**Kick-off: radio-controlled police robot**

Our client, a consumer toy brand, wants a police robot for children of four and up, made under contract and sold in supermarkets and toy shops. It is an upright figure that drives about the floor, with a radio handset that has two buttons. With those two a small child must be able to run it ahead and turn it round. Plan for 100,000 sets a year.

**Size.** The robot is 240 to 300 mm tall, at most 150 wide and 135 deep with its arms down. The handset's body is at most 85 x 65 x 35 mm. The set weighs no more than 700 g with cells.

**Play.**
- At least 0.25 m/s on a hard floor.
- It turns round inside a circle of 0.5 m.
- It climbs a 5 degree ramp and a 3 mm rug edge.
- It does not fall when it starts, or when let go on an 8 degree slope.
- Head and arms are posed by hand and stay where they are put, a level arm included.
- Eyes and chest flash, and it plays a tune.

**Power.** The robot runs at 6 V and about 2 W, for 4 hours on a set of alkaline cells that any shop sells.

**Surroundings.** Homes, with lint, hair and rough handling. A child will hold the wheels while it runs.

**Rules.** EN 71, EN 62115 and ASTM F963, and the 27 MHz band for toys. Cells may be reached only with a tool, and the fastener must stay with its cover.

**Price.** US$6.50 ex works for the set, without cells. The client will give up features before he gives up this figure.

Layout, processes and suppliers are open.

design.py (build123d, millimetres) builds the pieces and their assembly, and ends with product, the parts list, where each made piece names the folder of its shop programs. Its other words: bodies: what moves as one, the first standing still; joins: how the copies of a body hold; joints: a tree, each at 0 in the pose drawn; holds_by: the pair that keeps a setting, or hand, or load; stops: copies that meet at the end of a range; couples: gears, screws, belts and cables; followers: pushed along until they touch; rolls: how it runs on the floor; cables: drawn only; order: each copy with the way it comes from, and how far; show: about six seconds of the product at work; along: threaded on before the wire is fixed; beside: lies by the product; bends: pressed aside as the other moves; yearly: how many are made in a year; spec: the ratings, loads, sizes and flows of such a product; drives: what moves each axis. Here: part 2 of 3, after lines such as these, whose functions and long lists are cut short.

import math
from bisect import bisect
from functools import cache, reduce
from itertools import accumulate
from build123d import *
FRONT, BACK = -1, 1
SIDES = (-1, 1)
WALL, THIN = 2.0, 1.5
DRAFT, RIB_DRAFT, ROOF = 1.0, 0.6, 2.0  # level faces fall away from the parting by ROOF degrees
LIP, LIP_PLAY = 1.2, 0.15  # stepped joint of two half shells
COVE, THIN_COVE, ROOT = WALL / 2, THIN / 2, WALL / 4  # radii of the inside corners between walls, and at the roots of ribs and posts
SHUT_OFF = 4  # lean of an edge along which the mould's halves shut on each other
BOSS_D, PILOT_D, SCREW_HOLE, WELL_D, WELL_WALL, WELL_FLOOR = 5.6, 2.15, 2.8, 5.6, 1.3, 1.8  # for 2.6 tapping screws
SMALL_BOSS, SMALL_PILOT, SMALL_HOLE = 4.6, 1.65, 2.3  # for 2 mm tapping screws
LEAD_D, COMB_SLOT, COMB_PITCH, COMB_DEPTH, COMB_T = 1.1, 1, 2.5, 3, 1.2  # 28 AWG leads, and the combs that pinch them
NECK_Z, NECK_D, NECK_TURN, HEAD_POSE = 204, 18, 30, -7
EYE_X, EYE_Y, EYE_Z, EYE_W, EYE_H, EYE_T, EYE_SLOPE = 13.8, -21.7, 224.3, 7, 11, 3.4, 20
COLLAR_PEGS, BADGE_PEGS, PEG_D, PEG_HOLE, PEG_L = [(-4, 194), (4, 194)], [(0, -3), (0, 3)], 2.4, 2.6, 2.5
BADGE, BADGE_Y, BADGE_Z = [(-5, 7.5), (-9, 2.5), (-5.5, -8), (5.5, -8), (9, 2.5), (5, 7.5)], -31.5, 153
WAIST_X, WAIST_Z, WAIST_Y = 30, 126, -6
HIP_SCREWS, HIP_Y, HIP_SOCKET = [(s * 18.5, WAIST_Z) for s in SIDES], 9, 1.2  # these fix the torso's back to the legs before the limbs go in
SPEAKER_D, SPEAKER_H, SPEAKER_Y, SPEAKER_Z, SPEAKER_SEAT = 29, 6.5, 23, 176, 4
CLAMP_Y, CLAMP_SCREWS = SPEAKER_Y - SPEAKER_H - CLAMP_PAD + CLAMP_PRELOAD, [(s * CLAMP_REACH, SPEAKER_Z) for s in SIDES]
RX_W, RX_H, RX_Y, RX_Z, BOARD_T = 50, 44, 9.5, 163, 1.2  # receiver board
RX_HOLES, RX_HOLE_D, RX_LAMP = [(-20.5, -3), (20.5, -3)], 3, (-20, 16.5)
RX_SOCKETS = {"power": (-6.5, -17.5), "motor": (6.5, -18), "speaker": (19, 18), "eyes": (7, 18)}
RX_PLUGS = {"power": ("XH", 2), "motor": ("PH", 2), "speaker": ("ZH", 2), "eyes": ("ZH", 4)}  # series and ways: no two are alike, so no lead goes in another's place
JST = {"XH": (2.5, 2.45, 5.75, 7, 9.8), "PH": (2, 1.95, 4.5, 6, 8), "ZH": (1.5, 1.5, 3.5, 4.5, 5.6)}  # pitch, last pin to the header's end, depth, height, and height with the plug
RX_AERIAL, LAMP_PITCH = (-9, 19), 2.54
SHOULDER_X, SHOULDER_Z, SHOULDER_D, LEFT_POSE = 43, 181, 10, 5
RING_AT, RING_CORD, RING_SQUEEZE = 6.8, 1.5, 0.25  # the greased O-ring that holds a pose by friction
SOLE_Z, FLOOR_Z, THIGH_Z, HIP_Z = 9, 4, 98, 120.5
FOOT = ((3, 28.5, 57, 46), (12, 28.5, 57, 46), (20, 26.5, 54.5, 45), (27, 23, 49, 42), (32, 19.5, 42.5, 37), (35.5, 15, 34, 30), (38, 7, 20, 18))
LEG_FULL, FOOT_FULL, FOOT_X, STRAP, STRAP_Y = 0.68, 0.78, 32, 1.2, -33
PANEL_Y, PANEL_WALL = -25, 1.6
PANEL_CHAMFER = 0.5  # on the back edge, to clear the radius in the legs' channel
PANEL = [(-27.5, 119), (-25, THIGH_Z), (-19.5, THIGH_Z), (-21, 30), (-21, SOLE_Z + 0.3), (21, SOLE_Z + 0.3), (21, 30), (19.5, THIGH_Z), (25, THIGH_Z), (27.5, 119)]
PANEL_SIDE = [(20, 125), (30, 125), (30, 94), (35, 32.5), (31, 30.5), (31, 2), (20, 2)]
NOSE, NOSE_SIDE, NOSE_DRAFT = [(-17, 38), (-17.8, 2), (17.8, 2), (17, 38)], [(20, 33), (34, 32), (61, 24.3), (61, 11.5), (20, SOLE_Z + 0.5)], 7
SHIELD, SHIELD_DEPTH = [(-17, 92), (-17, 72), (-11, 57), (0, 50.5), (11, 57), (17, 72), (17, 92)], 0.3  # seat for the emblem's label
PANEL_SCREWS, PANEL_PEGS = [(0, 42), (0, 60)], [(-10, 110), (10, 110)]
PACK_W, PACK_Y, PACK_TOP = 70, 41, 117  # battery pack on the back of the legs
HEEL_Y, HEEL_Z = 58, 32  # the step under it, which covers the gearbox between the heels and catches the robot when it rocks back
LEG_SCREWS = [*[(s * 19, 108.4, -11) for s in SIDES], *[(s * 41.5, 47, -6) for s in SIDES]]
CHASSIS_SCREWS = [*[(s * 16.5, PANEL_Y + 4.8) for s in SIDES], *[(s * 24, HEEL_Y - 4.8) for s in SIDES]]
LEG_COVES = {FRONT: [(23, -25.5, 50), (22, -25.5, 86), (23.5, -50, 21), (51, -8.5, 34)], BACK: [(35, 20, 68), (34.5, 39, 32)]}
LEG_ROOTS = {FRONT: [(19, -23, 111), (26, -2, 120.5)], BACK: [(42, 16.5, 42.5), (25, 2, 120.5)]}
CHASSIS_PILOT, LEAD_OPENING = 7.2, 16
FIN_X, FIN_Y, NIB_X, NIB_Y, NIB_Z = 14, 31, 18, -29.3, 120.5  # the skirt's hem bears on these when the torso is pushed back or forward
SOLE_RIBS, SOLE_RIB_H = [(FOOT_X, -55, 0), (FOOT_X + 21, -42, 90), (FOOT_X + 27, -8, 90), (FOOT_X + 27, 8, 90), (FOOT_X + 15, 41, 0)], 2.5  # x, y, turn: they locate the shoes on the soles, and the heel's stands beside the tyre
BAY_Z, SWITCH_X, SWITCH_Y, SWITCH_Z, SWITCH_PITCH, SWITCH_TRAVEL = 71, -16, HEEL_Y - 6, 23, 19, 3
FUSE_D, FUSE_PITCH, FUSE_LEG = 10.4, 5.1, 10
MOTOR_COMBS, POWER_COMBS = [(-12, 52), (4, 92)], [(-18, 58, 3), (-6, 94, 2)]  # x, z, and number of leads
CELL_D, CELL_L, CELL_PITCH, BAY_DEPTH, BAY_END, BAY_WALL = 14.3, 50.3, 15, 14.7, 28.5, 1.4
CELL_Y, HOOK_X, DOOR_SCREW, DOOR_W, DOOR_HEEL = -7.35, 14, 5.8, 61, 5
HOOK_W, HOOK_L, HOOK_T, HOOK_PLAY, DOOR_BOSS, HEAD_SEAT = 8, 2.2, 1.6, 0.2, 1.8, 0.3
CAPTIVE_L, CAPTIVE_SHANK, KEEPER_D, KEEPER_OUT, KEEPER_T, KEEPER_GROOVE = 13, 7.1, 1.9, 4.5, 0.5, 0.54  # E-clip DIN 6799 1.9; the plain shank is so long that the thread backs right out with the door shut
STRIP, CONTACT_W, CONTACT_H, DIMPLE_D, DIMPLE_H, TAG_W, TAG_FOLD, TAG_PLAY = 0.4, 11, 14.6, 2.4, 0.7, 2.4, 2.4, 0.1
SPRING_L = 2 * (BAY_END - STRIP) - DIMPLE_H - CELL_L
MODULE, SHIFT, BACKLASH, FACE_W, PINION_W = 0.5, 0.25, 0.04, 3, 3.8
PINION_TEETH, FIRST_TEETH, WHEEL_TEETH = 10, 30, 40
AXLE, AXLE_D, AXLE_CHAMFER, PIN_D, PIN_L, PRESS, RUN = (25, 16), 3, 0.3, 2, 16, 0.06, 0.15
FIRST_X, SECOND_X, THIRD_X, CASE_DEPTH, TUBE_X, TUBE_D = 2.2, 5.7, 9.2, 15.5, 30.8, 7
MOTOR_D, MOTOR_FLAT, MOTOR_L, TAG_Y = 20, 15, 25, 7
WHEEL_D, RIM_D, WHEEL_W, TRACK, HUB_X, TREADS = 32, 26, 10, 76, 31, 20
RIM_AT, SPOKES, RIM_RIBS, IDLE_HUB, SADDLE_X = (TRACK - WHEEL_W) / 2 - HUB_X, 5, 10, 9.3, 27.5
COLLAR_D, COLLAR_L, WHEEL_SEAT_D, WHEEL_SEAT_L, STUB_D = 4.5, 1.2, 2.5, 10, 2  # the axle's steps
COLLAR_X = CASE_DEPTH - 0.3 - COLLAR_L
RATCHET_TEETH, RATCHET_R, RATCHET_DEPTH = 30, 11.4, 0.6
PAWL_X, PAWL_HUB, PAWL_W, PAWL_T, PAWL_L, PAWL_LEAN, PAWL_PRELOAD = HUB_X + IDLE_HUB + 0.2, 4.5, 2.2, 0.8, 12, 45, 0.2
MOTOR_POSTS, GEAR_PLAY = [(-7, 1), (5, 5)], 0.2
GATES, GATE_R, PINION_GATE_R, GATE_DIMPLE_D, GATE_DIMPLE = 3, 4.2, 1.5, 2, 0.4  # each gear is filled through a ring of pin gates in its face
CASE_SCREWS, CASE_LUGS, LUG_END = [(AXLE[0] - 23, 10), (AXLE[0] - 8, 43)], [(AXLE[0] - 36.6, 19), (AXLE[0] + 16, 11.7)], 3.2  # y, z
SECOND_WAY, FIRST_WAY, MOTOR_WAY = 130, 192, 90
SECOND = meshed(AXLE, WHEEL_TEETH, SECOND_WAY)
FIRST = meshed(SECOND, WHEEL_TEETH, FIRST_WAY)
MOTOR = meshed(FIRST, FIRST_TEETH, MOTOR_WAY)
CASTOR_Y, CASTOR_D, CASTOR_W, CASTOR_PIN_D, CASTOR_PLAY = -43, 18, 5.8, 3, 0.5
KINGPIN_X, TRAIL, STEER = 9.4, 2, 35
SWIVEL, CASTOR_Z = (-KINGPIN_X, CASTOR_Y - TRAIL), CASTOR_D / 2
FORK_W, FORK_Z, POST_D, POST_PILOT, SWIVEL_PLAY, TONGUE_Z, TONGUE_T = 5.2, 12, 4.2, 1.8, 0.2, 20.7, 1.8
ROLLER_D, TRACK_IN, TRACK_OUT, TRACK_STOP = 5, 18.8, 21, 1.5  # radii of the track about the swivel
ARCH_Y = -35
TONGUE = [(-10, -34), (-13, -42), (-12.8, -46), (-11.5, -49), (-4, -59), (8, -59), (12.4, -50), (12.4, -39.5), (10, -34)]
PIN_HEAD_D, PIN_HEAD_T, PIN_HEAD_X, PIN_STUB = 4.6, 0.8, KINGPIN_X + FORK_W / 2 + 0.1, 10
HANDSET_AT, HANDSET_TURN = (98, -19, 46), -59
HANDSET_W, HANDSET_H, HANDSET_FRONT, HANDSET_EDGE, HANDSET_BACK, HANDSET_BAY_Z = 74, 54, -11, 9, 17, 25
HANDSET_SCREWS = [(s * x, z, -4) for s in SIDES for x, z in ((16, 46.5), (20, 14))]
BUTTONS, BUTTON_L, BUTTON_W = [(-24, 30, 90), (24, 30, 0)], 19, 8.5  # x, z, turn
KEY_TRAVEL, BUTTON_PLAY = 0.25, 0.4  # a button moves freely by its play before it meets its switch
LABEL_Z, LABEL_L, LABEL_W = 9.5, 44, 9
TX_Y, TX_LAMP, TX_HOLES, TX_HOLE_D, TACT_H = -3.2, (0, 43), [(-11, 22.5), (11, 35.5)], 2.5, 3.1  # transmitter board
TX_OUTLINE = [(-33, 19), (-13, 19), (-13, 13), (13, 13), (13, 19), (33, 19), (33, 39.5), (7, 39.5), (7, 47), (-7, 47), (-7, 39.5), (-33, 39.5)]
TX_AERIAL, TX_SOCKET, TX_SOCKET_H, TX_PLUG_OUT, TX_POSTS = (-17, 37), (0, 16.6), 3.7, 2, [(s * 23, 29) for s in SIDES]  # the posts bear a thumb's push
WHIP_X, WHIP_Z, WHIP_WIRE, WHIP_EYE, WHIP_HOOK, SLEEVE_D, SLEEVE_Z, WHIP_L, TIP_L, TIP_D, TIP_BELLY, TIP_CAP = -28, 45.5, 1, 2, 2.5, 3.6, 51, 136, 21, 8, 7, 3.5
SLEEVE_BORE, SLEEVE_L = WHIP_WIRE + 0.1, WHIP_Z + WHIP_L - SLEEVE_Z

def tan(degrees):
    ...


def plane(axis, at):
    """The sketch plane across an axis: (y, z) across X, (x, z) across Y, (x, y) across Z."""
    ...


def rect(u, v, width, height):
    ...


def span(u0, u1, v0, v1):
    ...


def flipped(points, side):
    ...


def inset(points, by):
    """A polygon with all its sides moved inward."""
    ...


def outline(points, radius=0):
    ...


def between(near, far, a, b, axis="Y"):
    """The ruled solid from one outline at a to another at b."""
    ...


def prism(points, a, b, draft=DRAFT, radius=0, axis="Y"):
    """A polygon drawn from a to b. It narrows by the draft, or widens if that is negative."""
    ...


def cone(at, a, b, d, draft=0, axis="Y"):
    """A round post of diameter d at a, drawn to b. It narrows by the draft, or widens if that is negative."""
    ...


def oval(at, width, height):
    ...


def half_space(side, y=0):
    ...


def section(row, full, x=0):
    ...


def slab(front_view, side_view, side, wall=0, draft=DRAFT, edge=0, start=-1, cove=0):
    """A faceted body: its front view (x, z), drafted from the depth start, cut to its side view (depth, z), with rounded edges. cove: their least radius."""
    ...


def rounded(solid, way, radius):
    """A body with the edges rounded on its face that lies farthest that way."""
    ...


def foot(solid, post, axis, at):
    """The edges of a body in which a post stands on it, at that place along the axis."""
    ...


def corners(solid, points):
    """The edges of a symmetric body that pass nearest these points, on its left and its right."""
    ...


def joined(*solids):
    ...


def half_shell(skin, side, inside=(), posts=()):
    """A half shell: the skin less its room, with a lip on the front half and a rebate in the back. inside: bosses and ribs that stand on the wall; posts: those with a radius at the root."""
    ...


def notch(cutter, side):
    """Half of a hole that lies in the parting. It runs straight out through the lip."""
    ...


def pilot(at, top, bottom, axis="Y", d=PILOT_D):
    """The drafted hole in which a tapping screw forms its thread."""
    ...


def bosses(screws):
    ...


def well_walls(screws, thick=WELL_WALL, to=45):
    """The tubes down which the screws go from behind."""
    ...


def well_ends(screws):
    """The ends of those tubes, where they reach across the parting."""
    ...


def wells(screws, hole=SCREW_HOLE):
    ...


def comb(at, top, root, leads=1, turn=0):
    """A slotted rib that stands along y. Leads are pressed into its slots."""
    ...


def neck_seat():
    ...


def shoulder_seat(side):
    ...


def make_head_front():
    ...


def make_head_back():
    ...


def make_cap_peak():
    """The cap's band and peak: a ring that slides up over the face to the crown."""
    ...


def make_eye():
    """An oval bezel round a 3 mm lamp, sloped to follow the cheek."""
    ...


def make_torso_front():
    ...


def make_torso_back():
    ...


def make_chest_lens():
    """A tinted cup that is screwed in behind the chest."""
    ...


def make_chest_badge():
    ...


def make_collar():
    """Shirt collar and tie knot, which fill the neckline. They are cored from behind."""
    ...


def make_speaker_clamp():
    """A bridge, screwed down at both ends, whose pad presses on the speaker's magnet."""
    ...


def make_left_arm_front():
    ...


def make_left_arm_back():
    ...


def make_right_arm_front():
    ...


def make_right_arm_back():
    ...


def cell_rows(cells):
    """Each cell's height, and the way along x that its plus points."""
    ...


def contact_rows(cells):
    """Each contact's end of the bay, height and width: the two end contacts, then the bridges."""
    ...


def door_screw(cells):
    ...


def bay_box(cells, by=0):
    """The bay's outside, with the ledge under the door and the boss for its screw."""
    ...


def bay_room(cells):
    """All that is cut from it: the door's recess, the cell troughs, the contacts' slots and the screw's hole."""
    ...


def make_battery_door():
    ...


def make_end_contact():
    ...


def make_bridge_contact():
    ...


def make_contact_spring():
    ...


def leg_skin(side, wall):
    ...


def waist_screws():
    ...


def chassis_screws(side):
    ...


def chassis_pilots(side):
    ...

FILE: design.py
def leg_half(side, inside):
    """With the blocks for the chassis screws, the tabs that the torso clamps, and the opening for the leads."""
    blocks = [prism(span(x - 2.8, x + 2.8, 5, SOLE_Z + 8.5), y - side * 2.8, y + side * 4, -DRAFT) for x, y in chassis_screws(side)]
    with BuildPart() as part:
        add(half_shell(leg_skin, side, [*inside, *blocks]))
        with BuildSketch(plane("Y", 0)):
            for s in SIDES:
                Polygon(*flipped([(WAIST_X - 12, HIP_Z - 0.7), (WAIST_X + 3.6, HIP_Z - 0.7), (WAIST_X + 3.6, WAIST_Z), (WAIST_X - 3.6, WAIST_Z + 1)], s)[::s], align=None)
            with Locations(*waist_screws()):
                Circle(3.8)
                Circle(SCREW_HOLE / 2, mode=Mode.SUBTRACT)
        extrude(amount=-side * WALL)
        add([notch(lead_opening(), side), *chassis_pilots(side)], mode=Mode.SUBTRACT)
    return part.part


def lead_opening():
    return cone((0, 0), HIP_Z - 5, HIP_Z + 2, LEAD_OPENING, axis="Z")


def make_leg_shell_front():
    with BuildPart() as part:
        add(leg_half(FRONT, bosses(LEG_SCREWS)))
        add([cone(at, -WALL, WAIST_Y, BOSS_D + 0.6, DRAFT) - cone(at, -WALL, WAIST_Y, SCREW_HOLE, -RIB_DRAFT) for at in waist_screws()])
        add([comb(at, PANEL_Y + WALL + COMB_DEPTH + 1, PANEL_Y + WALL - 0.3, 2) for at in MOTOR_COMBS])
        add([cone(at, PANEL_Y - 1, PANEL_Y + 3, SCREW_HOLE) for at in PANEL_SCREWS], mode=Mode.SUBTRACT)
        add([cone(at, PANEL_Y - 1, PANEL_Y + 3, PEG_HOLE) for at in PANEL_PEGS], mode=Mode.SUBTRACT)
        fillet(corners(part.part, LEG_COVES[FRONT]), THIN_COVE)
        fillet(corners(part.part, LEG_ROOTS[FRONT]), ROOT)
    return part.part


def robot_bay():
    return Pos(0, PACK_Y - WALL, BAY_Z)


def switch_ears():
    return [(SWITCH_X + s * SWITCH_PITCH / 2, SWITCH_Z) for s in SIDES]


def make_leg_shell_back():
    floor = PACK_Y - WALL - BAY_DEPTH - BAY_WALL
    with BuildPart() as part:
        add(leg_half(BACK, well_walls(LEG_SCREWS)))
        add([prism(span(s * FIN_X - 1.1, s * FIN_X + 1.1, PACK_TOP - 2, NIB_Z + 0.3), 0, FIN_Y, RIB_DRAFT) - leg_skin(BACK, (WALL - LIP_PLAY) / 2) for s in SIDES])
        add([*well_ends(LEG_SCREWS), robot_bay() * bay_box(4), *[cone(at, SWITCH_Y, HEEL_Y - 1, SMALL_BOSS, -DRAFT) for at in switch_ears()]])
        add([comb((x, z), floor - COMB_DEPTH - 1, floor + 0.3, leads) for x, z, leads in POWER_COMBS])
        # Two sockets on the hips take the bosses of the torso's back
        add([prism(span(x - 3, x + 3, HIP_Z - 0.7, z), 0, WALL, 0) for x, z in HIP_SCREWS])
        add([cone(at, 0, HIP_Y + HIP_SOCKET, BOSS_D + 2.8, RIB_DRAFT) for at in HIP_SCREWS])
        add([cut for at in HIP_SCREWS for cut in (cone(at, 0, HIP_Y, SCREW_HOLE, -RIB_DRAFT), cone(at, HIP_Y, HIP_Y + 2, BOSS_D + 0.15, -10))], mode=Mode.SUBTRACT)
        add([*wells(LEG_SCREWS), *[robot_bay() * cut for cut in bay_room(4)]], mode=Mode.SUBTRACT)
        add([prism(rect(SWITCH_X, SWITCH_Z, SWITCH_TRAVEL + 4.8, 4.8), HEEL_Y - 3, HEEL_Y + 1, 0, 0.5), *[pilot(at, SWITCH_Y, HEEL_Y - 0.95, d=SMALL_PILOT) for at in switch_ears()]], mode=Mode.SUBTRACT)
        fillet(corners(part.part, LEG_COVES[BACK]), COVE)
        fillet(corners(part.part, LEG_ROOTS[BACK]), ROOT)
    return part.part


def panel_skin(wall, below=0, cove=0):
    """The nose is open below, for the steering wheels: its room runs on past the lower edge."""
    nose_side = [(d, z if z > 15 else z - wall - below) for d, z in NOSE_SIDE]
    return joined(slab(PANEL, PANEL_SIDE, FRONT, wall, 2, 0.7, -PANEL_Y - 1, cove), slab(NOSE, nose_side, FRONT, wall, NOSE_DRAFT, 0.8, -PANEL_Y - 1, cove))


def make_centre_panel():
    room = panel_skin(PANEL_WALL, 4, THIN_COVE).cut(*[cone(at, PANEL_Y, -40, BOSS_D, -RIB_DRAFT) for at in PANEL_SCREWS], *[cone(at, PANEL_Y, -40, 3.2, -DRAFT) for at in PANEL_PEGS])
    with BuildPart() as part:
        add(panel_skin(0) - half_space(BACK, PANEL_Y))
        chamfer(part.faces().sort_by(Axis.Y)[-1].edges(), PANEL_CHAMFER)
        add(room, mode=Mode.SUBTRACT)
        add([cone(at, PANEL_Y, PANEL_Y + PEG_L, PEG_D) for at in PANEL_PEGS])
        add([prism(span(s * NIB_X - 3, s * NIB_X + 3, NIB_Z - 2.4, NIB_Z), PANEL_Y, NIB_Y) for s in SIDES])
        add([pilot(at, PANEL_Y, PANEL_Y - 6.3) for at in PANEL_SCREWS], mode=Mode.SUBTRACT)
        add(prism(SHIELD, PANEL_Y - 1, -40, 0, 5) - slab(PANEL, PANEL_SIDE, FRONT, SHIELD_DEPTH, 2, start=-PANEL_Y - 1), mode=Mode.SUBTRACT)
    return part.part


def chassis_skin(wall):
    """Two soles and the bridge between them. The room has a radius all round its floor."""
    low, high = FLOOR_Z + wall, SOLE_Z + bool(wall)
    grow = [(z, STRAP + 0.3 - wall - (SOLE_Z - z) * tan(4)) for z in (low, high)]
    soles = [Solid.make_loft([section((z, *(size + g for size in FOOT[0][1:])), FOOT_FULL, s * FOOT_X) for z, g in grow], ruled=True) for s in SIDES]
    bridge = prism(inset(span(-PACK_W / 2 + 0.5, PACK_W / 2 - 0.5, PANEL_Y - 5, HEEL_Y), wall), high, low, 3, max(2.5 - wall, COVE + 0.2), "Z")
    nose = prism(inset(span(-21.3, 21.3, -70, PANEL_Y), -wall), SOLE_Z + 2, 0, -DRAFT, axis="Z")
    if wall == WALL:
        sole = rounded(soles[1] - nose, (0, 0, -1), COVE)
        return joined(rounded(bridge - nose, (0, 0, -1), COVE), sole, sole.mirror(Plane.YZ))
    return joined(*soles, bridge) - nose


def under_tongue():
    """The room of the steering wheels. Its sides lean, and the arch's front edges with them."""
    return prism(span(-15, 15, -62, ARCH_Y), TONGUE_Z, 0, -SHUT_OFF, axis="Z")


def wheel_arch(wall):
    vault = prism(inset(span(-11, 11, ARCH_Y - 1 - 3 * wall, PANEL_Y - 0.2), wall), FLOOR_Z - wall, TONGUE_Z + (0 if wall else TONGUE_T), RIB_DRAFT, axis="Z")
    return vault.fillet(THIN_COVE, [e for e in vault.edges() if e.center().Y > ARCH_Y and e.center().Z > FLOOR_Z]) if wall else vault - under_tongue()


def arch_relief(grow=0):
    """The arch's back stands in for the chassis's own wall, which is cut away behind it."""
    return prism(inset(span(-9, 9, PANEL_Y, PANEL_Y + 2 * WALL), -grow), FLOOR_Z + WALL - grow, SOLE_Z + 1, -RIB_DRAFT, axis="Z")


def sole_ribs():
    """Ribs that stand up inside the shoes' walls, each with a lead-in."""
    ribs = []
    for x, y, turn in SOLE_RIBS:
        shoe = (STRAP if y > STRAP_Y else 0) - WALL - LIP_PLAY
        rows = ((FLOOR_Z + 1, 0), (SOLE_Z - 0.5, 0.2), (SOLE_Z - 0.1, shoe), (SOLE_Z + 1.2, shoe - 0.05), (SOLE_Z + SOLE_RIB_H, shoe - 0.7))
        inside = Solid.make_loft([section((z, *(size + grow for size in FOOT[0][1:])), FOOT_FULL, FOOT_X) for z, grow in rows], ruled=True)
        rib = (Pos(x, y) * Rot(Z=turn) * prism(rect(0, 0, 1.2, 8), SOLE_Z + 4, FLOOR_Z, -RIB_DRAFT, axis="Z")) & inside
        ribs += [rib, rib.mirror(Plane.YZ)]
    return ribs


def roller_track():
    """A curved wall under the tongue, with a stop at each end of the roller's way."""
    low, edge = CASTOR_Z + ROLLER_D / 2, ROLLER_D / 2 + 0.02
    ring = cone((0, 0), low, TONGUE_Z, 2 * TRACK_OUT, -RIB_DRAFT, "Z") - cone((0, 0), low, TONGUE_Z, 2 * TRACK_IN, RIB_DRAFT, "Z")
    stops = [Rot(Z=turn) * prism(span(TRACK_IN - 0.8, TRACK_OUT - 0.1, TRAIL + way * edge, TRAIL + way * (edge + TRACK_STOP)), CASTOR_Z - 1, TONGUE_Z, -RIB_DRAFT, axis="Z") for turn, way in ((0, 1), (-STEER, -1))]
    ends = [Vector(TRACK_OUT, TRAIL + way * (edge + TRACK_STOP / 2)).rotate(Axis.Z, turn) * 1.5 for turn, way in ((0, 1), (-STEER, -1))]
    return Pos(*SWIVEL) * joined(ring & prism([(0, 0), *[(p.X, p.Y) for p in ends]], 0, TONGUE_Z, 0, axis="Z"), *stops)


def make_chassis():
    top = TONGUE_Z + TONGUE_T
    with BuildPart() as part:
        add(chassis_skin(0))
        add(chassis_skin(WALL).cut(*[cone(at, SOLE_Z, 0, WELL_D + 2 * WELL_WALL, -DRAFT, "Z") for at in CHASSIS_SCREWS]), mode=Mode.SUBTRACT)
        add(sole_ribs())
        # Tongue inside the nose, with the swivel's bush and the roller's track
        add([wheel_arch(0), prism(TONGUE, TONGUE_Z, top, 0, 1, "Z"), prism(span(-11, 11, PANEL_Y - 1, PANEL_Y + 1), FLOOR_Z, SOLE_Z, 0, axis="Z")])
        add([wheel_arch(TONGUE_T), arch_relief()], mode=Mode.SUBTRACT)
        add([cone(SWIVEL, FORK_Z, TONGUE_Z, POST_D + 2.4, -RIB_DRAFT, "Z"), roller_track()])
        add(cone(SWIVEL, top, FORK_Z, POST_D + SWIVEL_PLAY, -RIB_DRAFT, "Z"), mode=Mode.SUBTRACT)
        add([prism(rect(s * SADDLE_X, AXLE[0], 1.2, 10), AXLE[1] - TUBE_D / 2 - 0.15, FLOOR_Z + 1, -RIB_DRAFT, axis="Z") for s in SIDES])  # these keep the body from rocking on the gear case
        # Posts for the gear case, windows for its belly and for the wheels, wells for the screws
        add([cone((0, y), z, FLOOR_Z + 1, BOSS_D, -RIB_DRAFT, "Z") for y, z in CASE_LUGS])
        add([pilot((0, y), z, FLOOR_Z + 1, "Z") for y, z in CASE_LUGS], mode=Mode.SUBTRACT)
        windows = [span(-THIN - 0.3, CASE_DEPTH + THIN + 0.3, AXLE[0] - 8.8, AXLE[0] + 8.8), *[flipped(span(HUB_X + 0.3, (TRACK + WHEEL_W) / 2 + 1.3, AXLE[0] - 13.6, AXLE[0] + 13.6), s) for s in SIDES]]
        add([prism(window, 0, FLOOR_Z + WALL + 0.5, 0, 0.5, "Z") for window in windows], mode=Mode.SUBTRACT)
        add([cut for at in CHASSIS_SCREWS for cut in (cone(at, SOLE_Z - WELL_FLOOR, 0, WELL_D, -DRAFT, "Z"), cone(at, 0, SOLE_Z, SCREW_HOLE, axis="Z"))], mode=Mode.SUBTRACT)
    return part.part


# ==== Drive

def teeth_outline(teeth, shift):
    """Involute teeth of 20 degrees, with one tooth on +x."""
    pitch = MODULE * teeth / 2
    base, tip, root = pitch * math.cos(math.radians(20)), pitch + MODULE * (1 + shift), pitch - MODULE * (1.25 - shift)
    involute = lambda r: math.sqrt(max(r * r / base / base - 1, 0)) - math.acos(min(base / r, 1))
    half = lambda r: (math.pi * MODULE / 2 + 2 * shift * MODULE * tan(20) - BACKLASH) / (2 * pitch) + involute(pitch) - involute(r)
    polar = lambda r, a: Vector(r * math.cos(a), r * math.sin(a))
    start, step, edges = max(base, root), 2 * math.pi / teeth, []
    for a in (k * step for k in range(teeth)):
        for s in SIDES:
            edges.append(Edge.make_three_point_arc(*[polar(r, a + s * half(r)) for r in (start, (start + tip) / 2, tip)]))
            if root < start:
                edges.append(Edge.make_line(*[polar(r, a + s * half(r)) for r in (root, start)]))
        edges += [Edge.make_line(*[polar(tip, a + s * half(tip)) for s in SIDES]), Edge.make_line(polar(root, a + half(root)), polar(root, a + step - half(root)))]
    return Face(Wire(edges))


def bore(d, z0, z1):
    """A bore along z with a lead-in at z0."""
    return [cone((0, 0), z0, z1, d, axis="Z"), cone((0, 0), z0, z0 + math.copysign(0.3, z1 - z0), d + 0.4, 35, "Z")]


def gate_ring(radius):
    return [(place.position.X, place.position.Y) for place in PolarLocations(radius, GATES)]


def gate_dimples():
    """They keep the gates' scars under the wheel's face."""
    return [cone(at, 0, GATE_DIMPLE, GATE_DIMPLE_D, 20, "Z") for at in gate_ring(GATE_R)]


def make_motor_pinion():
    with BuildPart() as part:
        extrude(teeth_outline(PINION_TEETH, SHIFT), PINION_W, dir=(0, 0, 1))
        add(bore(2 - PRESS, 0, PINION_W), mode=Mode.SUBTRACT)
    return part.part


def compound_gear(teeth):
    with BuildPart() as part:
        extrude(teeth_outline(teeth, -SHIFT), FACE_W, dir=(0, 0, 1))
        extrude(teeth_outline(PINION_TEETH, SHIFT), FACE_W + PINION_W, dir=(0, 0, 1))
        add([*bore(PIN_D + RUN, 0, FACE_W + PINION_W), *gate_dimples()], mode=Mode.SUBTRACT)
    return part.part


def make_first_gear():
    return compound_gear(FIRST_TEETH)


def make_second_gear():
    return compound_gear(WHEEL_TEETH)


def make_axle_gear():
    """Pressed on from -x, up to the axle's collar."""
    length = COLLAR_X - THIRD_X
    with BuildPart() as part:
        extrude(teeth_outline(WHEEL_TEETH, -SHIFT), FACE_W, dir=(0, 0, 1))
        add(cone((0, 0), FACE_W, length, 6.5, DRAFT, "Z"))
        add([*bore(AXLE_D - PRESS, length, 0), *gate_dimples()], mode=Mode.SUBTRACT)
    return part.part


def case_outline(grow):
    """The room round the gear train: arcs about its four axes, and the tangents between them."""
    rounds = [(Vector(*at), r + grow) for at, r in ((AXLE, 11.3), (SECOND, 11.3), (MOTOR, 11.6), (FIRST, 9))]
    ways = []
    for (p, a), (q, b) in zip(rounds, rounds[1:] + rounds[:1]):
        ways.append((q - p).normalized().rotate(Axis.Z, -math.degrees(math.acos((a - b) / (q - p).length))))
    edges = []
    for k, (p, r) in enumerate(rounds):
        q, next_r = rounds[(k + 1) % 4]
        sweep_angle = (math.degrees(math.atan2(ways[k].Y, ways[k].X) - math.atan2(ways[k - 1].Y, ways[k - 1].X))) % 360
        edges += [Edge.make_three_point_arc(p + ways[k - 1] * r, p + ways[k - 1].rotate(Axis.Z, sweep_angle / 2) * r, p + ways[k] * r), Edge.make_line(p + ways[k] * r, q + ways[k] * next_r)]
    return Wire(edges)


def case_form(grow, a, b):
    return between(case_outline(grow), case_outline(grow - abs(b - a) * tan(RIB_DRAFT)), a, b, "X")


def motor_form(grow, a, b):
    """The outline of a 130 motor, 20 x 15, drafted from a to b."""
    return cone(MOTOR, a, b, MOTOR_D + 2 * grow, RIB_DRAFT, "X") & prism(rect(*MOTOR, 2 * MOTOR_D, MOTOR_FLAT + 2 * grow), a, b, RIB_DRAFT, axis="X")


def axle_tube(start, end):
    """A tube that carries the axle out to its wheel, and the core that hollows it."""
    way = math.copysign(1, end)
    return cone(AXLE, end, start, TUBE_D, -DRAFT, "X"), [cone(AXLE, end - way * 3, start - way * 2, AXLE_D + 1.1, -DRAFT, "X"), cone(AXLE, start - way * 2, end, AXLE_D + RUN, axis="X")]


def lug_holes():
    """The lugs' holes lie in the joint, half in each side of the gearbox."""
    return [cone((0, y), z - 0.5, z + WALL + 0.5, SCREW_HOLE, axis="Z") for y, z in CASE_LUGS]


def case_lugs(way):
    lugs = [prism(span(y + math.copysign(LUG_END, y), y - math.copysign(8, y), z, z + WALL), 0, way * 3, 0, axis="X") for y, z in CASE_LUGS]
    return [lug - hole for lug, hole in zip(lugs, lug_holes())]


def make_gear_case():
    """The flat half of the gearbox, with the motor's pocket."""
    tube, core = axle_tube(-THIN, -TUBE_X)
    end = -MOTOR_L - 0.2
    pocket = motor_form(0.35 + THIN, -THIN, end - THIN)
    ribs = [on_shaft(0, MOTOR, turn) * between(*[outline(span(size / 2 + 0.02, size / 2 + 1, -half, half)) for half in (0.15, 0.45)], 0, end, "Z")
            for turn, size in zip((0, 90, 180, 270), (MOTOR_D, MOTOR_FLAT) * 2)]
    with BuildPart() as part:
        add([case_form(THIN, 0, -THIN), *[cone(at, 0, -THIN, BOSS_D + 0.6, axis="X") for at in CASE_SCREWS], *case_lugs(-1)])
        add(case_form(-0.1, 0, 1) - case_form(-1.1, -1, 2))  # spigot for the cover
        add([pocket, tube])
        fillet([e for post in (pocket, tube) for e in foot(part.part, post, Axis.X, -THIN)], THIN_COVE)
        add([cone(at, 0, x - GEAR_PLAY, 4.6, DRAFT, "X") for at, x in ((FIRST, FIRST_X), (SECOND, SECOND_X))])
        add([motor_form(0.35, 1, end).cut(*ribs), cone(MOTOR, end + 1, end - 3, 10.2, axis="X"), prism(rect(*MOTOR, 2 * TAG_Y + 3, 3), end + 1, end - 3, 0, axis="X")], mode=Mode.SUBTRACT)
        add([*core, *[cone(at, 1, -3, SCREW_HOLE, axis="X") for at in CASE_SCREWS], *[cone(at, -0.5, 8, PIN_D + 0.02, axis="X") for at in (FIRST, SECOND)]], mode=Mode.SUBTRACT)
    return part.part


def make_gear_cover():
    top = CASE_DEPTH + THIN
    tube, core = axle_tube(top, TUBE_X)
    with BuildPart() as part:
        add([case_form(THIN, 0, top), *[cone(at, 0, top, BOSS_D + 0.6, RIB_DRAFT, "X") for at in CASE_SCREWS], *case_lugs(1), tube])
        fillet(foot(part.part, tube, Axis.X, top), THIN_COVE)
        add(rounded(case_form(0, 0, CASE_DEPTH), (1, 0, 0), THIN_COVE), mode=Mode.SUBTRACT)
        add([cone(at, x + FACE_W + PINION_W + GEAR_PLAY, CASE_DEPTH, 4.6, -DRAFT, "X") for at, x in ((FIRST, FIRST_X), (SECOND, SECOND_X))])
        add([cone((MOTOR[0] + u, MOTOR[1] + v), 0.05, CASE_DEPTH, 2.4, -RIB_DRAFT, "X") for u, v in MOTOR_POSTS])  # posts on the motor's face
        add([*core, *[pilot(at, 0, top - THIN, "X") for at in CASE_SCREWS], *[cone(at, 8, PIN_L - 0.1, PIN_D + 0.02, axis="X") for at in (FIRST, SECOND)]], mode=Mode.SUBTRACT)
    return part.part


def axle_profile():
    """From -x: the pawl's stub, the shaft with the collar that stops the gear, and the drive wheel's seat."""
    steps = ((STUB_D, -PAWL_X - PAWL_HUB, -PAWL_X), (AXLE_D, -PAWL_X, COLLAR_X), (COLLAR_D, COLLAR_X, COLLAR_X + COLLAR_L), (AXLE_D, COLLAR_X + COLLAR_L, HUB_X), (WHEEL_SEAT_D, HUB_X, HUB_X + WHEEL_SEAT_L))
    (r0, z0), *middle, (r1, z1) = [(d / 2, z) for d, *ends in steps for z in ends]
    return [(0, z0), (r0 - AXLE_CHAMFER, z0), (r0, z0 + AXLE_CHAMFER), *middle, (r1, z1 - AXLE_CHAMFER), (r1 - AXLE_CHAMFER, z1), (0, z1)]


def make_axle():
    """Knurled under pawl, gear and drive wheel. The two outer knurls are thinner than the bores that pass over them."""
    return turned(*axle_profile())


def wheel(hub, hole, depth, coves=()):
    """Along z from the hub's inner end. A flange and low ribs keep the tyre from creeping. coves: the radii in the web's four corners."""
    start, end, r = RIM_AT, RIM_AT + WHEEL_W, RIM_D / 2
    web = [(3.1, 6), (r - 1.6, 6), (r - 1.6, 7.6), (3.1, 7.6)]
    with BuildPart() as part:
        with BuildSketch(Plane.XZ) as profile:
            Polygon((0, 0), (3, 0), *web[:2], (r - 1.5, start - 1), (r + 1.3, start - 1), (r + 1.3, start), (r, start), (r - 0.1, end - 0.4), (r - 0.5, end), (r - 1.5, end), *web[2:], (3, hub), (0, hub), align=None)
            for corner, radius in zip(web, coves):
                fillet(profile.vertices().sort_by_distance(corner)[0], radius)
        revolve(axis=Axis.Z)
        with PolarLocations(0, SPOKES):
            add(prism(span(2.5, r - 1, -0.5, 0.5), hub - 0.5, 7, -DRAFT, axis="Z"))
        with PolarLocations(0, RIM_RIBS, 180 / RIM_RIBS):
            add(prism(span(r - 0.8, r + 0.3, -0.6, 0.6), start, end - 1.5, DRAFT, axis="Z"))
        add(bore(hole, 0, depth), mode=Mode.SUBTRACT)
    return part.part


def make_drive_wheel():
    """Pressed on until the axle meets the floor of its bore."""
    return wheel(RIM_AT + WHEEL_W, WHEEL_SEAT_D - PRESS, WHEEL_SEAT_L)


def make_idle_wheel():
    """It runs loose on the axle. The pawl drives it forward by the ratchet teeth in its rim."""
    turns = [-2 * math.pi * k / RATCHET_TEETH for k in range(RATCHET_TEETH)]
    with BuildPart() as part:
        add(wheel(IDLE_HUB, AXLE_D + RUN, IDLE_HUB, (THIN_COVE, THIN_COVE, THIN_COVE + RATCHET_DEPTH, THIN_COVE)))
        with BuildSketch(plane("Z", RIM_AT + WHEEL_W)):
            Circle(RATCHET_R + 0.5)
            Polygon(*[(r * math.cos(a), r * math.sin(a)) for a in turns for r in (RATCHET_R, RATCHET_R - RATCHET_DEPTH)][::-1], align=None, mode=Mode.SUBTRACT)
        extrude(amount=-WHEEL_W / 2)
    return part.part


def make_pawl():
    """A hub with two springy arms. It is pressed on up to the axle's shoulder, and keeps the loose wheel on."""
    tip, along = Vector(RATCHET_R + PAWL_PRELOAD, 0.05), Vector(0, 1).rotate(Axis.Z, PAWL_LEAN)
    inward = along.rotate(Axis.Z, 90) * PAWL_T
    root = tip + along * (PAWL_L + 1.6)
    arm = [tip, root, root + inward, tip + inward + along * PAWL_T]
    with BuildPart() as part:
        add(cone((0, 0), 0, PAWL_HUB, 5.6, DRAFT, "Z"))
        with BuildSketch():
            with PolarLocations(0, 2):
                Polygon(*[(p.X, p.Y) for p in arm], align=None)
                spoke = [root, root + along * 0.5 + inward, Vector(-1.2, 2), Vector(1.2, 2), root - along * 1.6 + inward]
                Polygon(*[(p.X, p.Y) for p in spoke], align=None)
        extrude(amount=PAWL_W)
        add(bore(STUB_D - PRESS, 0, PAWL_HUB), mode=Mode.SUBTRACT)
    return part.part


def make_tyre():
    with BuildPart() as part:
        Cylinder(WHEEL_D / 2, WHEEL_W, align=(Align.CENTER, Align.CENTER, Align.MIN))
        chamfer(part.edges().filter_by(GeomType.CIRCLE), 0.6)
        add(cone((0, 0), 0, WHEEL_W, RIM_D - 0.6, RIB_DRAFT, "Z"), mode=Mode.SUBTRACT)
        with PolarLocations(WHEEL_D / 2, TREADS, 180 / TREADS):
            Cylinder(0.7, 3 * WHEEL_W, mode=Mode.SUBTRACT)
    return part.part


def make_swivel_fork():
    """About the swivel's axis, with z from the floor: a post, and one leg with the bearing of the wheels' pin."""
    top = TONGUE_Z + TONGUE_T + SWIVEL_PLAY
    with BuildPart() as part:
        add(prism(span(-FORK_W / 2, FORK_W / 2, -FORK_W / 2, TRAIL + CASTOR_PIN_D), FORK_Z, 2 * CASTOR_Z - FORK_Z, RIB_DRAFT, 0.8, "Z"))
        add(cone((0, 0), top, FORK_Z, POST_D, -RIB_DRAFT, "Z"))
        add([pilot((0, 0), top, FORK_Z, "Z", POST_PILOT), cone((TRAIL, CASTOR_Z), -FORK_W, FORK_W, CASTOR_PIN_D + RUN, axis="X")], mode=Mode.SUBTRACT)
    return part.part


def nose_wheel(hole, roller=0):
    """About its middle. roller: how far the hub runs on toward +z."""
    r, h = CASTOR_D / 2, CASTOR_W / 2
    with BuildPart() as part:
        with BuildSketch(Plane.XZ) as profile:
            half = [(0, h), (2.8, h), (2.9, 0.8), (r - 2, 0.8), (r - 1.9, h - 0.3), (r - 0.1, h - 0.3)]
            Polygon(*[(u, -v) for u, v in half], (r, 0), *half[::-1], align=None)
            fillet([v for v in profile.vertices() if abs(v.X - r + 0.1) < 0.01], 1.2)
        revolve(axis=Axis.Z)
        if roller:
            add(cone((0, 0), h + roller - 1, h, ROLLER_D, -RIB_DRAFT, "Z").fuse(cone((0, 0), h + roller - 1, h + roller, ROLLER_D, RIB_DRAFT, "Z")))
        add(bore(hole, -h, h + roller), mode=Mode.SUBTRACT)
    return part.part


def make_steering_wheel():
    """Pressed on its pin up to the shoulder. It carries the nose, and its hub is the roller."""
    return nose_wheel(STUB_D - PRESS, TRACK_OUT - KINGPIN_X - CASTOR_W - 0.3)


def make_loose_steering_wheel():
    """It has so much play on the pin that it carries nothing, and does not scrub in a turn."""
    return nose_wheel(CASTOR_PIN_D + CASTOR_PLAY)


def steering_pin_profile():
    r, stub, head, tip = CASTOR_PIN_D / 2, STUB_D / 2, PIN_HEAD_D / 2, -PIN_HEAD_X - PIN_STUB
    return [(0, tip), (stub - 0.3, tip), (stub, tip + 0.3), (stub, -PIN_HEAD_X), (r, -PIN_HEAD_X), (r, 0), (head, 0), (head, PIN_HEAD_T - 0.3), (head - 0.3, PIN_HEAD_T), (0, PIN_HEAD_T)]


def make_steering_pin():
    """It turns in the fork. Its thin end is knurled for the wheel."""
    return turned(*steering_pin_profile())


# ==== Handset

@cache
def handset_skin(side, wall):
    face = inset(span(-HANDSET_W / 2, HANDSET_W / 2, 0, HANDSET_H), wall)
    if side == FRONT:
        return slab(inset(face, -wall), [(-5, 70), (-HANDSET_FRONT, 70), (-HANDSET_FRONT, -10), (-5, -10)], side, wall, edge=2.5)
    hump = span(-HANDSET_W / 2 + 3.5, HANDSET_W / 2 - 3.5, 0.9, HANDSET_H - 1.8)  # the back bulges over the cells
    steps = ((-1, inset(face, -tan(DRAFT))), (HANDSET_EDGE, inset(face, HANDSET_EDGE * tan(DRAFT))), (HANDSET_BACK - wall, inset(hump, 0.7 * wall)))
    return Solid.make_loft([plane("Y", y) * outline(points, 2.5 - wall) for y, points in steps], ruled=True)


def whip_notch():
    return cone((WHIP_X, 0), HANDSET_H - 3, HANDSET_H + 1, SLEEVE_D + 0.2, axis="Z")

def make_handset_front():
    inner, board = HANDSET_FRONT + WALL, TX_Y - BOARD_T
    posts, whip_post = [*HANDSET_SCREWS, *[(x, z, board) for x, z in TX_HOLES]], (WHIP_X + WHIP_EYE, WHIP_Z)
    with BuildPart() as part:
        add(half_shell(handset_skin, FRONT))
        add([cone(whip_post, -WHIP_WIRE / 2, inner, BOSS_D, -RIB_DRAFT), *[cone((x, z), y, inner, SMALL_BOSS, -RIB_DRAFT) for x, z, y in posts]])
        add([pilot(whip_post, -WHIP_WIRE / 2, inner), *[pilot((x, z), y, inner - 0.8, d=SMALL_PILOT) for x, z, y in posts]], mode=Mode.SUBTRACT)
        with Locations(plane("Y", HANDSET_FRONT)):
            with Locations(TX_LAMP):
                Torus(4.8, 0.7)
        add([notch(whip_notch(), FRONT), cone(TX_LAMP, inner + 1, HANDSET_FRONT - 1, 3.4)], mode=Mode.SUBTRACT)
        with BuildSketch(plane("Y", HANDSET_FRONT)):
            for x, z, turn in BUTTONS:
                with Locations((x, z)):
                    Ellipse(BUTTON_L / 2 + 0.25, BUTTON_W / 2 + 0.25, turn)
        extrude(amount=-WALL, mode=Mode.SUBTRACT)
        with BuildSketch(plane("Y", HANDSET_FRONT)):  # seat for a label
            with Locations((0, LABEL_Z)):
                SlotOverall(LABEL_L, LABEL_W)
        extrude(amount=-0.4, mode=Mode.SUBTRACT)
    return part.part


def handset_bay():
    return Pos(0, HANDSET_BACK - WALL, HANDSET_BAY_Z)


def make_handset_back():
    through_bay = [s for s in HANDSET_SCREWS if s[1] < HANDSET_BAY_Z]
    with BuildPart() as part:
        add(half_shell(handset_skin, BACK, well_walls([s for s in HANDSET_SCREWS if s not in through_bay])))
        add([handset_bay() * bay_box(2) & handset_skin(BACK, 0.5).fuse(half_space(FRONT)), *well_walls(HANDSET_SCREWS, to=0.2)])
        add([cone(at, TX_Y, HANDSET_BACK - WALL - BAY_DEPTH - 1, 3, -3) for at in TX_POSTS])
        add([handset_bay() * cut for cut in bay_room(2)], mode=Mode.SUBTRACT)
        add([whip_notch(), *[well - half_space(BACK, 3) if s in through_bay else well for s, well in zip(HANDSET_SCREWS, wells(HANDSET_SCREWS, SMALL_HOLE))]], mode=Mode.SUBTRACT)
    return part.part


def make_button():
    """From the face that presses the switch."""
    flange = TX_Y - BOARD_T - TACT_H - BUTTON_PLAY - HANDSET_FRONT - WALL
    with BuildPart() as part:
        with BuildSketch():
            Ellipse(BUTTON_L / 2 + 1.2, BUTTON_W / 2 + 1.2)
        extrude(amount=flange)
        add(between(oval((0, 0), BUTTON_L, BUTTON_W), oval((0, 0), BUTTON_L - 0.15, BUTTON_W - 0.15), flange, flange + 4.2, "Z"))
        fillet(part.faces().sort_by(Axis.Z)[-1].edges(), 1.6)
        core = between(oval((0, 0), BUTTON_L - 3, BUTTON_W - 3), oval((0, 0), BUTTON_L - 3.4, BUTTON_W - 3.4), 0, flange + 2.6, "Z")
        add(core - prism(rect(0, 0, 2.4, BUTTON_W), 0, 5, -DRAFT, axis="Z"), mode=Mode.SUBTRACT)
    return part.part


def make_whip_wire():
    """The stem stands on the origin, and the hook for its screw curls toward +x."""
    with BuildPart() as part:
        with BuildLine(Plane.XZ):
            Line((0, WHIP_L), (0, 0))
            CenterArc((WHIP_EYE, 0), WHIP_EYE, 180, 180)
            Line((2 * WHIP_EYE, 0), (2 * WHIP_EYE, WHIP_HOOK))
        with BuildSketch(plane("Z", WHIP_L)):
            Circle(WHIP_WIRE / 2)
        sweep()
    return part.part


def make_whip_sleeve():
    with BuildPart() as part:
        with BuildSketch():
            Circle(SLEEVE_D / 2)
            Circle(SLEEVE_BORE / 2, mode=Mode.SUBTRACT)
        extrude(amount=SLEEVE_L)
    return part.part


def make_whip_tip():
    r = TIP_D / 2
    with BuildPart() as part:
        with BuildSketch(Plane.XZ):
            with BuildLine():
                Spline((r - 1.2, 0), (r, TIP_BELLY), tangents=((0.3, 1), (0, 1)))
                Spline((r, TIP_BELLY), (r - 0.7, 13), (r - 1.2, TIP_L - TIP_CAP), (0, TIP_L), tangents=((0, 1), (-1, 0)))
                Polyline((0, TIP_L), (0, 0), (r - 1.2, 0))
            make_face()
        revolve(axis=Axis.Z)
        add(cone((0, 0), TIP_L - TIP_CAP, 0, SLEEVE_D + 0.04, -RIB_DRAFT, "Z"), mode=Mode.SUBTRACT)
    return part.part


# ==== Boards, bare. Their x and y are the housing's x and z, and the parts face the front.

def board(points, holes, hole_d, lamp):
    with BuildPart() as part:
        with BuildSketch() as plate:
            Polygon(*points, align=None)
            fillet(plate.vertices(), 1)
            with Locations(*holes):
                Circle(hole_d / 2, mode=Mode.SUBTRACT)
            with Locations(*[(lamp[0] + s * LAMP_PITCH / 2, lamp[1]) for s in SIDES]):
                Circle(0.45, mode=Mode.SUBTRACT)
        extrude(amount=BOARD_T)
    return part.part


def make_receiver_board():
    return board(rect(0, 0, RX_W, RX_H), RX_HOLES, RX_HOLE_D, RX_LAMP)


def make_transmitter_board():
    return board(TX_OUTLINE, TX_HOLES, TX_HOLE_D, TX_LAMP)


# ==== Bought parts

def turned(*profile):
    with BuildPart() as part:
        with BuildSketch(Plane.XZ):
            Polygon(*profile, align=None)
        revolve(axis=Axis.Z)
    return part.part


def tapping_screw(d, length, flange=0):
    head, height = (flange or 1.9 * d) / 2, 0.83 * d
    crown = [(head, 0.6), (0.95 * d, 0.6)] if flange else []
    with BuildPart() as part:
        add(turned((0, -length), (0.1 * d, -length), (d / 2, 0.8 * d - length), (d / 2, 0), (head, 0), *crown, (0.95 * d, 0.48 * d), (0.63 * d, height), (0, height)))
        add([prism(rect(0, 0, *size), height, height - 1.1, 0, axis="Z") for size in ((d, 0.6), (0.6, d))], mode=Mode.SUBTRACT)
    return part.part


def make_captive_screw():
    """A steel clip in the groove between shank and thread stops it from leaving the door."""
    with BuildPart() as part:
        add(tapping_screw(2.6, CAPTIVE_L))
        with BuildSketch(plane("Z", -CAPTIVE_SHANK)):
            Circle(2)
            Circle(KEEPER_D / 2, mode=Mode.SUBTRACT)
        extrude(amount=-KEEPER_GROOVE, mode=Mode.SUBTRACT)
    return part.part


def make_keeper():
    with BuildPart() as part:
        with BuildSketch():
            Circle(KEEPER_OUT / 2)
            Circle(KEEPER_D / 2, mode=Mode.SUBTRACT)
            with Locations((1.5, 0)):
                Rectangle(3, 1.6, mode=Mode.SUBTRACT)
        extrude(amount=KEEPER_T)
    return part.part


def make_pin():
    return turned((0, 0), (0.8, 0), (PIN_D / 2, 0.2), (PIN_D / 2, PIN_L - 0.2), (0.8, PIN_L), (0, PIN_L))


def o_ring(d):
    with BuildPart() as part:
        Torus((d + RING_CORD) / 2, RING_CORD / 2)
    return part.part


def make_cell():
    r = CELL_D / 2
    return turned((0, 0), (r - 0.4, 0), (r, 0.5), (r, 48.6), (r - 0.4, 49.1), (2.55, 49.1), (2.55, CELL_L), (0, CELL_L))


def make_lamp():
    with BuildPart() as part:
        add([cone((0, 0), 0, 1, 3.8, axis="Z"), cone((0, 0), 1, 5.16, 3, axis="Z")])
        fillet(part.faces().sort_by(Axis.Z)[-1].edges(), 1.4)
        add([cone((s * LAMP_PITCH / 2, 0), 0, -4, 0.5, axis="Z") for s in SIDES])
    return part.part


def make_motor():
    """130 size: the can, along z from its front face, with two solder tags behind."""
    with BuildPart() as part:
        with BuildSketch():
            Circle(MOTOR_D / 2)
            Rectangle(MOTOR_D, MOTOR_FLAT, mode=Mode.INTERSECT)
        extrude(amount=-MOTOR_L)
        add([cone((0, 0), 0, 1.6, 6, axis="Z"), cone((0, 0), -MOTOR_L, -MOTOR_L - 2, 10, axis="Z")])
        add([prism(rect(s * TAG_Y, 0, 0.4, 2), -MOTOR_L, -MOTOR_L - 4, 0, axis="Z") for s in SIDES])
        add(cone((0, 0), 2, -MOTOR_L - 1, 2.06, axis="Z"), mode=Mode.SUBTRACT)
    return part.part


def make_motor_shaft():
    return turned((0, -MOTOR_L - 0.9), (1, -MOTOR_L - 0.9), (1, 9.3), (0.8, 9.5), (0, 9.5))


def make_capacitor():
    """A ceramic disc, with its legs spread to the motor's tags."""
    with BuildPart() as part:
        add(cone((0, 3), -1, 1, 5, axis="Z"))
        fillet(part.edges().filter_by(GeomType.CIRCLE), 0.8)
        add(cone((1.25, 0), -TAG_Y - 0.6, TAG_Y + 0.6, 0.5, axis="X"))
    return part.part


def make_fuse():
    """A resettable disc fuse, about the end of the leg that is soldered to the battery's tag."""
    with BuildPart() as part:
        add(cone((FUSE_LEG, -FUSE_PITCH / 2), -0.5, 2.5, FUSE_D, axis="Z"))
        fillet(part.edges().filter_by(GeomType.CIRCLE), 0.6)
        add([cone(at, 0, FUSE_LEG, 0.5, axis="X") for at in ((0, 0), (-FUSE_PITCH, 2))])
    return part.part


def make_speaker():
    r = SPEAKER_D / 2
    return turned((0, 1.6), (r - 2, 0.4), (r - 2, 0), (r, 0), (r, 2), (9, 3.5), (7, 3.5), (7, SPEAKER_H), (0, SPEAKER_H))


def make_switch():
    """A panel slide switch, about the front of its plate; the knob points to +z."""
    with BuildPart() as part:
        add([prism(rect(0, 0, SWITCH_PITCH + 4, 7.4), 0, -0.5, 0, axis="Z"), prism(rect(0, 0, 14.4, 7.4), 0, -6.5, 0, axis="Z"), *[prism(rect(x, 0, 0.6, 2), -6.5, -10, 0, axis="Z") for x in (-4, 0, 4)]])
        add([prism(rect(0, 0, 4.04 + SWITCH_TRAVEL, 4.1), 0, -1, 0, axis="Z"), prism(rect(0, 0, 7.2 + SWITCH_TRAVEL, 6.1), -0.5, -4, 0, axis="Z"), *[cone((s * SWITCH_PITCH / 2, 0), 0, -1, 2.4, axis="Z") for s in SIDES]], mode=Mode.SUBTRACT)
    return part.part


def make_switch_slider():
    with BuildPart() as part:
        add([prism(rect(0, 0, 4, 4), -0.55, 8, 0, axis="Z"), prism(rect(0, 0, 7, 6), -0.55, -3.95, 0, axis="Z")])
    return part.part


def make_tact_switch():
    with BuildPart() as part:
        add(prism(rect(0, 0, 6.5, 6), 0, 2.5, 0, axis="Z"))
        add([cone((0, 0), 2.1, 3, 3.1, axis="Z"), cone((0, 0), 1.6 - KEY_TRAVEL, 2.1, 4.2, axis="Z")], mode=Mode.SUBTRACT)
    return part.part


def make_tact_plunger():
    return turned((0, 1.6), (2.05, 1.6), (2.05, 2.1), (1.5, 2.1), (1.5, TACT_H), (0, TACT_H))


def header_sizes(name):
    series, ways = RX_PLUGS[name]
    pitch, end, *others = JST[series]
    return (ways - 1) * pitch + 2 * end, *others


def socket(name):
    """A JST top-entry header, with its keyway."""
    length, depth, height, _ = header_sizes(name)
    with BuildPart() as part:
        add(prism(rect(0, 0, length, depth), 0, height, 0, axis="Z"))
        add([prism(rect(0, 0, length - 1, depth - 1), 1.5, height, 0, axis="Z"), prism(rect(0, depth / 2, 1.6, 1.5), 2.5, height, 0, axis="Z")], mode=Mode.SUBTRACT)
    return part.part


def plug(name):
    length, depth, height, mated = header_sizes(name)
    with BuildPart() as part:
        add([prism(rect(0, 0, length - 0.96, depth - 0.96), 1.5, height, 0, axis="Z"), prism(rect(0, depth / 2 - 0.35, 1.4, 0.6), 2.7, height, 0, axis="Z")])
        add(prism(rect(0, 0, length - 0.1, depth - 0.1), height, mated, 0, axis="Z"))
    return part.part


def make_handset_socket():
    """JST ZH side-entry header, two ways. Its keyed mouth looks toward -y."""
    with BuildPart() as part:
        add(prism(rect(0, 0, 6, 6), 0, TX_SOCKET_H, 0, axis="Z"))
        add([prism(span(-2.25, 2.25, 0.6, 3.1), 0.5, -3, 0), prism(span(-0.6, 0.6, 3, 4), 0.5, -3, 0)], mode=Mode.SUBTRACT)
    return part.part


def make_handset_plug():
    with BuildPart() as part:
        add([prism(span(-2.27, 2.27, 0.58, 3.12), 0.5, -3 - TX_PLUG_OUT, 0), prism(span(-0.5, 0.5, 3, 3.5), 0.5, -3 - TX_PLUG_OUT, 0)])
    return part.part


# ==== Places

def facing(origin, way, x_dir=None):
    """A place whose z points that way."""
    return Location(Plane(origin, x_dir=x_dir, z_dir=way))


def on_shaft(x, centre, turn=0):
    return Location(Plane((x, *centre), x_dir=(0, 1, 0), z_dir=(1, 0, 0))) * Rot(Z=turn)


def from_behind(x, y, z):
    return facing((x, y, z), (0, 1, 0), (1, 0, 0))


def from_front(x, y, z):
    return facing((x, y, z), (0, -1, 0), (1, 0, 0))


def in_wells(screws):
    return [from_behind(x, y + WELL_FLOOR, z) for x, z, y in screws]


def pinion_turn(wheel_turn, teeth, way):
    """The angle at which a pinion's teeth lie in the gaps of its wheel."""
    return way + 180 - (wheel_turn - way) * teeth / PINION_TEETH + 180 / PINION_TEETH


def contact_places(cells):
    return [facing((end * BAY_END, CELL_Y, z), (-end, 0, 0), (0, 0, end)) for end, z, _ in contact_rows(cells)]


def spring_places(cells):
    return [facing((-way * (BAY_END - STRIP), CELL_Y, z), (way, 0, 0)) for z, way in cell_rows(cells)]


def cell_places(cells):
    return [place * Pos(Z=SPRING_L) for place in spring_places(cells)]


def door_screw_place(cells):
    return from_behind(0, -HEAD_SEAT, door_screw(cells)[1])


def swung(side, angle):
    return Pos(Z=SHOULDER_Z) * Rot(X=-angle * (side > 0)) * Pos(Z=-SHOULDER_Z)


SECOND_TURN = pinion_turn(0, WHEEL_TEETH, SECOND_WAY)
FIRST_TURN = pinion_turn(SECOND_TURN, WHEEL_TEETH, FIRST_WAY)
MOTOR_TURN = pinion_turn(FIRST_TURN, FIRST_TEETH, MOTOR_WAY)
HEAD, LEFT_ARM = Rot(Z=HEAD_POSE), swung(1, LEFT_POSE)
HANDSET = Pos(*HANDSET_AT) * Rot(Z=HANDSET_TURN)
BAYS = [(robot_bay(), 4), (HANDSET * handset_bay(), 2)]
RECEIVER, TRANSMITTER = from_front(0, RX_Y, RX_Z), HANDSET * from_front(0, TX_Y, 0)
EYES = [HEAD * from_front(s * EYE_X, EYE_Y, EYE_Z) * Rot(Z=90 - 90 * s) for s in SIDES]
WHEELS = [facing((s * HUB_X, *AXLE), (s, 0, 0), (0, 1, 0)) for s in SIDES]
SOCKETS = {name: RECEIVER * Pos(*at, BOARD_T) for name, at in RX_SOCKETS.items()}
KEYS = [TRANSMITTER * Pos(x, z, BOARD_T) for x, z, _ in BUTTONS]
TAG_X, TAG_DEPTH = TAG_FOLD - BAY_END, WALL + BAY_DEPTH + BAY_WALL + TAG_PLAY + STRIP
TAG_END, PLUS_Z, MINUS_Z = PACK_Y - TAG_DEPTH, BAY_Z + 1.5 * CELL_PITCH, BAY_Z - 1.5 * CELL_PITCH
HANDSET_TAG = HANDSET_BACK - TAG_DEPTH - LEAD_D / 2

if __name__ == "__main__":
    long_screw, screw, small_screw, short_screw, captive_screw = tapping_screw(2.6, 16), tapping_screw(2.6, 8), tapping_screw(2, 6), tapping_screw(2, 5), make_captive_screw()
    eye, lamp, pin, cell = make_eye(), make_lamp(), make_pin(), make_cell()
    tyre, shoulder_ring = make_tyre(), o_ring(SHOULDER_D)
    end_contact, bridge_contact, spring, keeper = make_end_contact(), make_bridge_contact(), make_contact_spring(), make_keeper()
    button, tact_switch, tact_plunger = make_button(), make_tact_switch(), make_tact_plunger()
    assembly = Compound(children=[
        Location() * make_chassis(),  # Chassis-1
        Location() * make_leg_shell_front(),  # Leg shell front-1
        Location() * make_leg_shell_back(),  # Leg shell back-1
        Location() * make_centre_panel(),  # Centre panel-1
        robot_bay() * make_battery_door(),  # Battery door-1
        Location() * make_torso_front(),  # Torso front-1
        Location() * make_torso_back(),  # Torso back-1
        Location() * make_chest_lens(),  # Chest lens-1
        Pos(0, BADGE_Y, BADGE_Z) * make_chest_badge(),  # Chest badge-1
        Location() * make_collar(),  # Collar-1
        HEAD * make_head_front(),  # Head front-1
        HEAD * make_head_back(),  # Head back-1
        HEAD * make_cap_peak(),  # Cap peak-1
        *[place * eye for place in EYES],  # Eye
        *[place * Pos(Z=-1) * lamp for place in EYES],  # Eye lamp
        neck_seat() * Pos(Z=RING_AT) * o_ring(NECK_D),  # Neck ring-1
        Location() * make_right_arm_front(),  # Right arm front-1
        Location() * make_right_arm_back(),  # Right arm back-1
        LEFT_ARM * make_left_arm_front(),  # Left arm front-1
        LEFT_ARM * make_left_arm_back(),  # Left arm back-1
        *[shoulder_seat(s) * Pos(Z=RING_AT) * shoulder_ring for s in SIDES],  # Shoulder ring
        Location() * make_gear_case(),  # Gear case-1
        Location() * make_gear_cover(),  # Gear cover-1
        on_shaft(0, MOTOR) * make_motor(),  # Motor-1
        on_shaft(0, MOTOR) * make_motor_shaft(),  # Motor shaft-1
        on_shaft(-MOTOR_L - 3.3, MOTOR) * make_capacitor(),  # Capacitor-1
        on_shaft(FIRST_X - 0.3, MOTOR, MOTOR_TURN) * make_motor_pinion(),  # Motor pinion-1
        on_shaft(FIRST_X, FIRST, FIRST_TURN) * make_first_gear(),  # First gear-1
        on_shaft(SECOND_X, SECOND, SECOND_TURN) * make_second_gear(),  # Second gear-1
        on_shaft(THIRD_X, AXLE) * make_axle_gear(),  # Axle gear-1
        *[on_shaft(-0.3, at) * pin for at in (FIRST, SECOND)],  # Gear pin
        on_shaft(0, AXLE) * make_axle(),  # Axle-1
        WHEELS[0] * make_idle_wheel(),  # Idle wheel-1
        WHEELS[0] * Pos(Z=PAWL_X - HUB_X) * make_pawl(),  # Pawl-1
        WHEELS[1] * make_drive_wheel(),  # Drive wheel-1
        *[place * Pos(Z=RIM_AT) * tyre for place in WHEELS],  # Tyre
        Pos(*SWIVEL) * make_swivel_fork(),  # Swivel fork-1
        on_shaft(CASTOR_W / 2, (CASTOR_Y, CASTOR_Z)) * make_steering_wheel(),  # Steering wheel-1
        on_shaft(-CASTOR_W / 2 - 0.2, (CASTOR_Y, CASTOR_Z)) * make_loose_steering_wheel(),  # Loose steering wheel-1
        facing((-PIN_HEAD_X, CASTOR_Y, CASTOR_Z), (-1, 0, 0)) * make_steering_pin(),  # Steering pin-1
        Pos(*SWIVEL, TONGUE_Z + TONGUE_T + SWIVEL_PLAY) * tapping_screw(2.3, 6, 6.4),  # Swivel screw-1
        from_behind(SWITCH_X, SWITCH_Y, SWITCH_Z) * make_switch(),  # Power switch-1
        from_behind(SWITCH_X - SWITCH_TRAVEL / 2, SWITCH_Y, SWITCH_Z) * make_switch_slider(),  # Switch slider-1
        from_front(TAG_X - 1.5, TAG_END - 0.25, PLUS_Z) * make_fuse(),  # Fuse-1
        *[bay * place * end_contact for bay, cells in BAYS for place in contact_places(cells)[:2]],  # End contact
        *[bay * place * bridge_contact for bay, cells in BAYS for place in contact_places(cells)[2:]],  # Bridge contact
        *[bay * place * spring for bay, cells in BAYS for place in spring_places(cells)],  # Contact spring
        *[bay * place * cell for bay, cells in BAYS for place in cell_places(cells)],  # Cell
        from_front(0, SPEAKER_Y, SPEAKER_Z) * make_speaker(),  # Speaker-1
        from_front(0, CLAMP_Y, SPEAKER_Z) * make_speaker_clamp(),  # Speaker clamp-1
        RECEIVER * make_receiver_board(),  # Receiver board-1
        SOCKETS["power"] * socket("power"),  # Power socket-1
        SOCKETS["power"] * plug("power"),  # Power plug-1
        SOCKETS["motor"] * socket("motor"),  # Drive socket-1
        SOCKETS["motor"] * plug("motor"),  # Drive plug-1
        SOCKETS["speaker"] * socket("speaker"),  # Sound socket-1
        SOCKETS["speaker"] * plug("speaker"),  # Sound plug-1
        SOCKETS["eyes"] * socket("eyes"),  # Eye socket-1
        SOCKETS["eyes"] * plug("eyes"),  # Eye plug-1
        RECEIVER * Pos(*RX_LAMP, BOARD_T) * lamp,  # Chest lamp-1
        HANDSET * make_handset_front(),  # Handset front-1
        HANDSET * make_handset_back(),  # Handset back-1
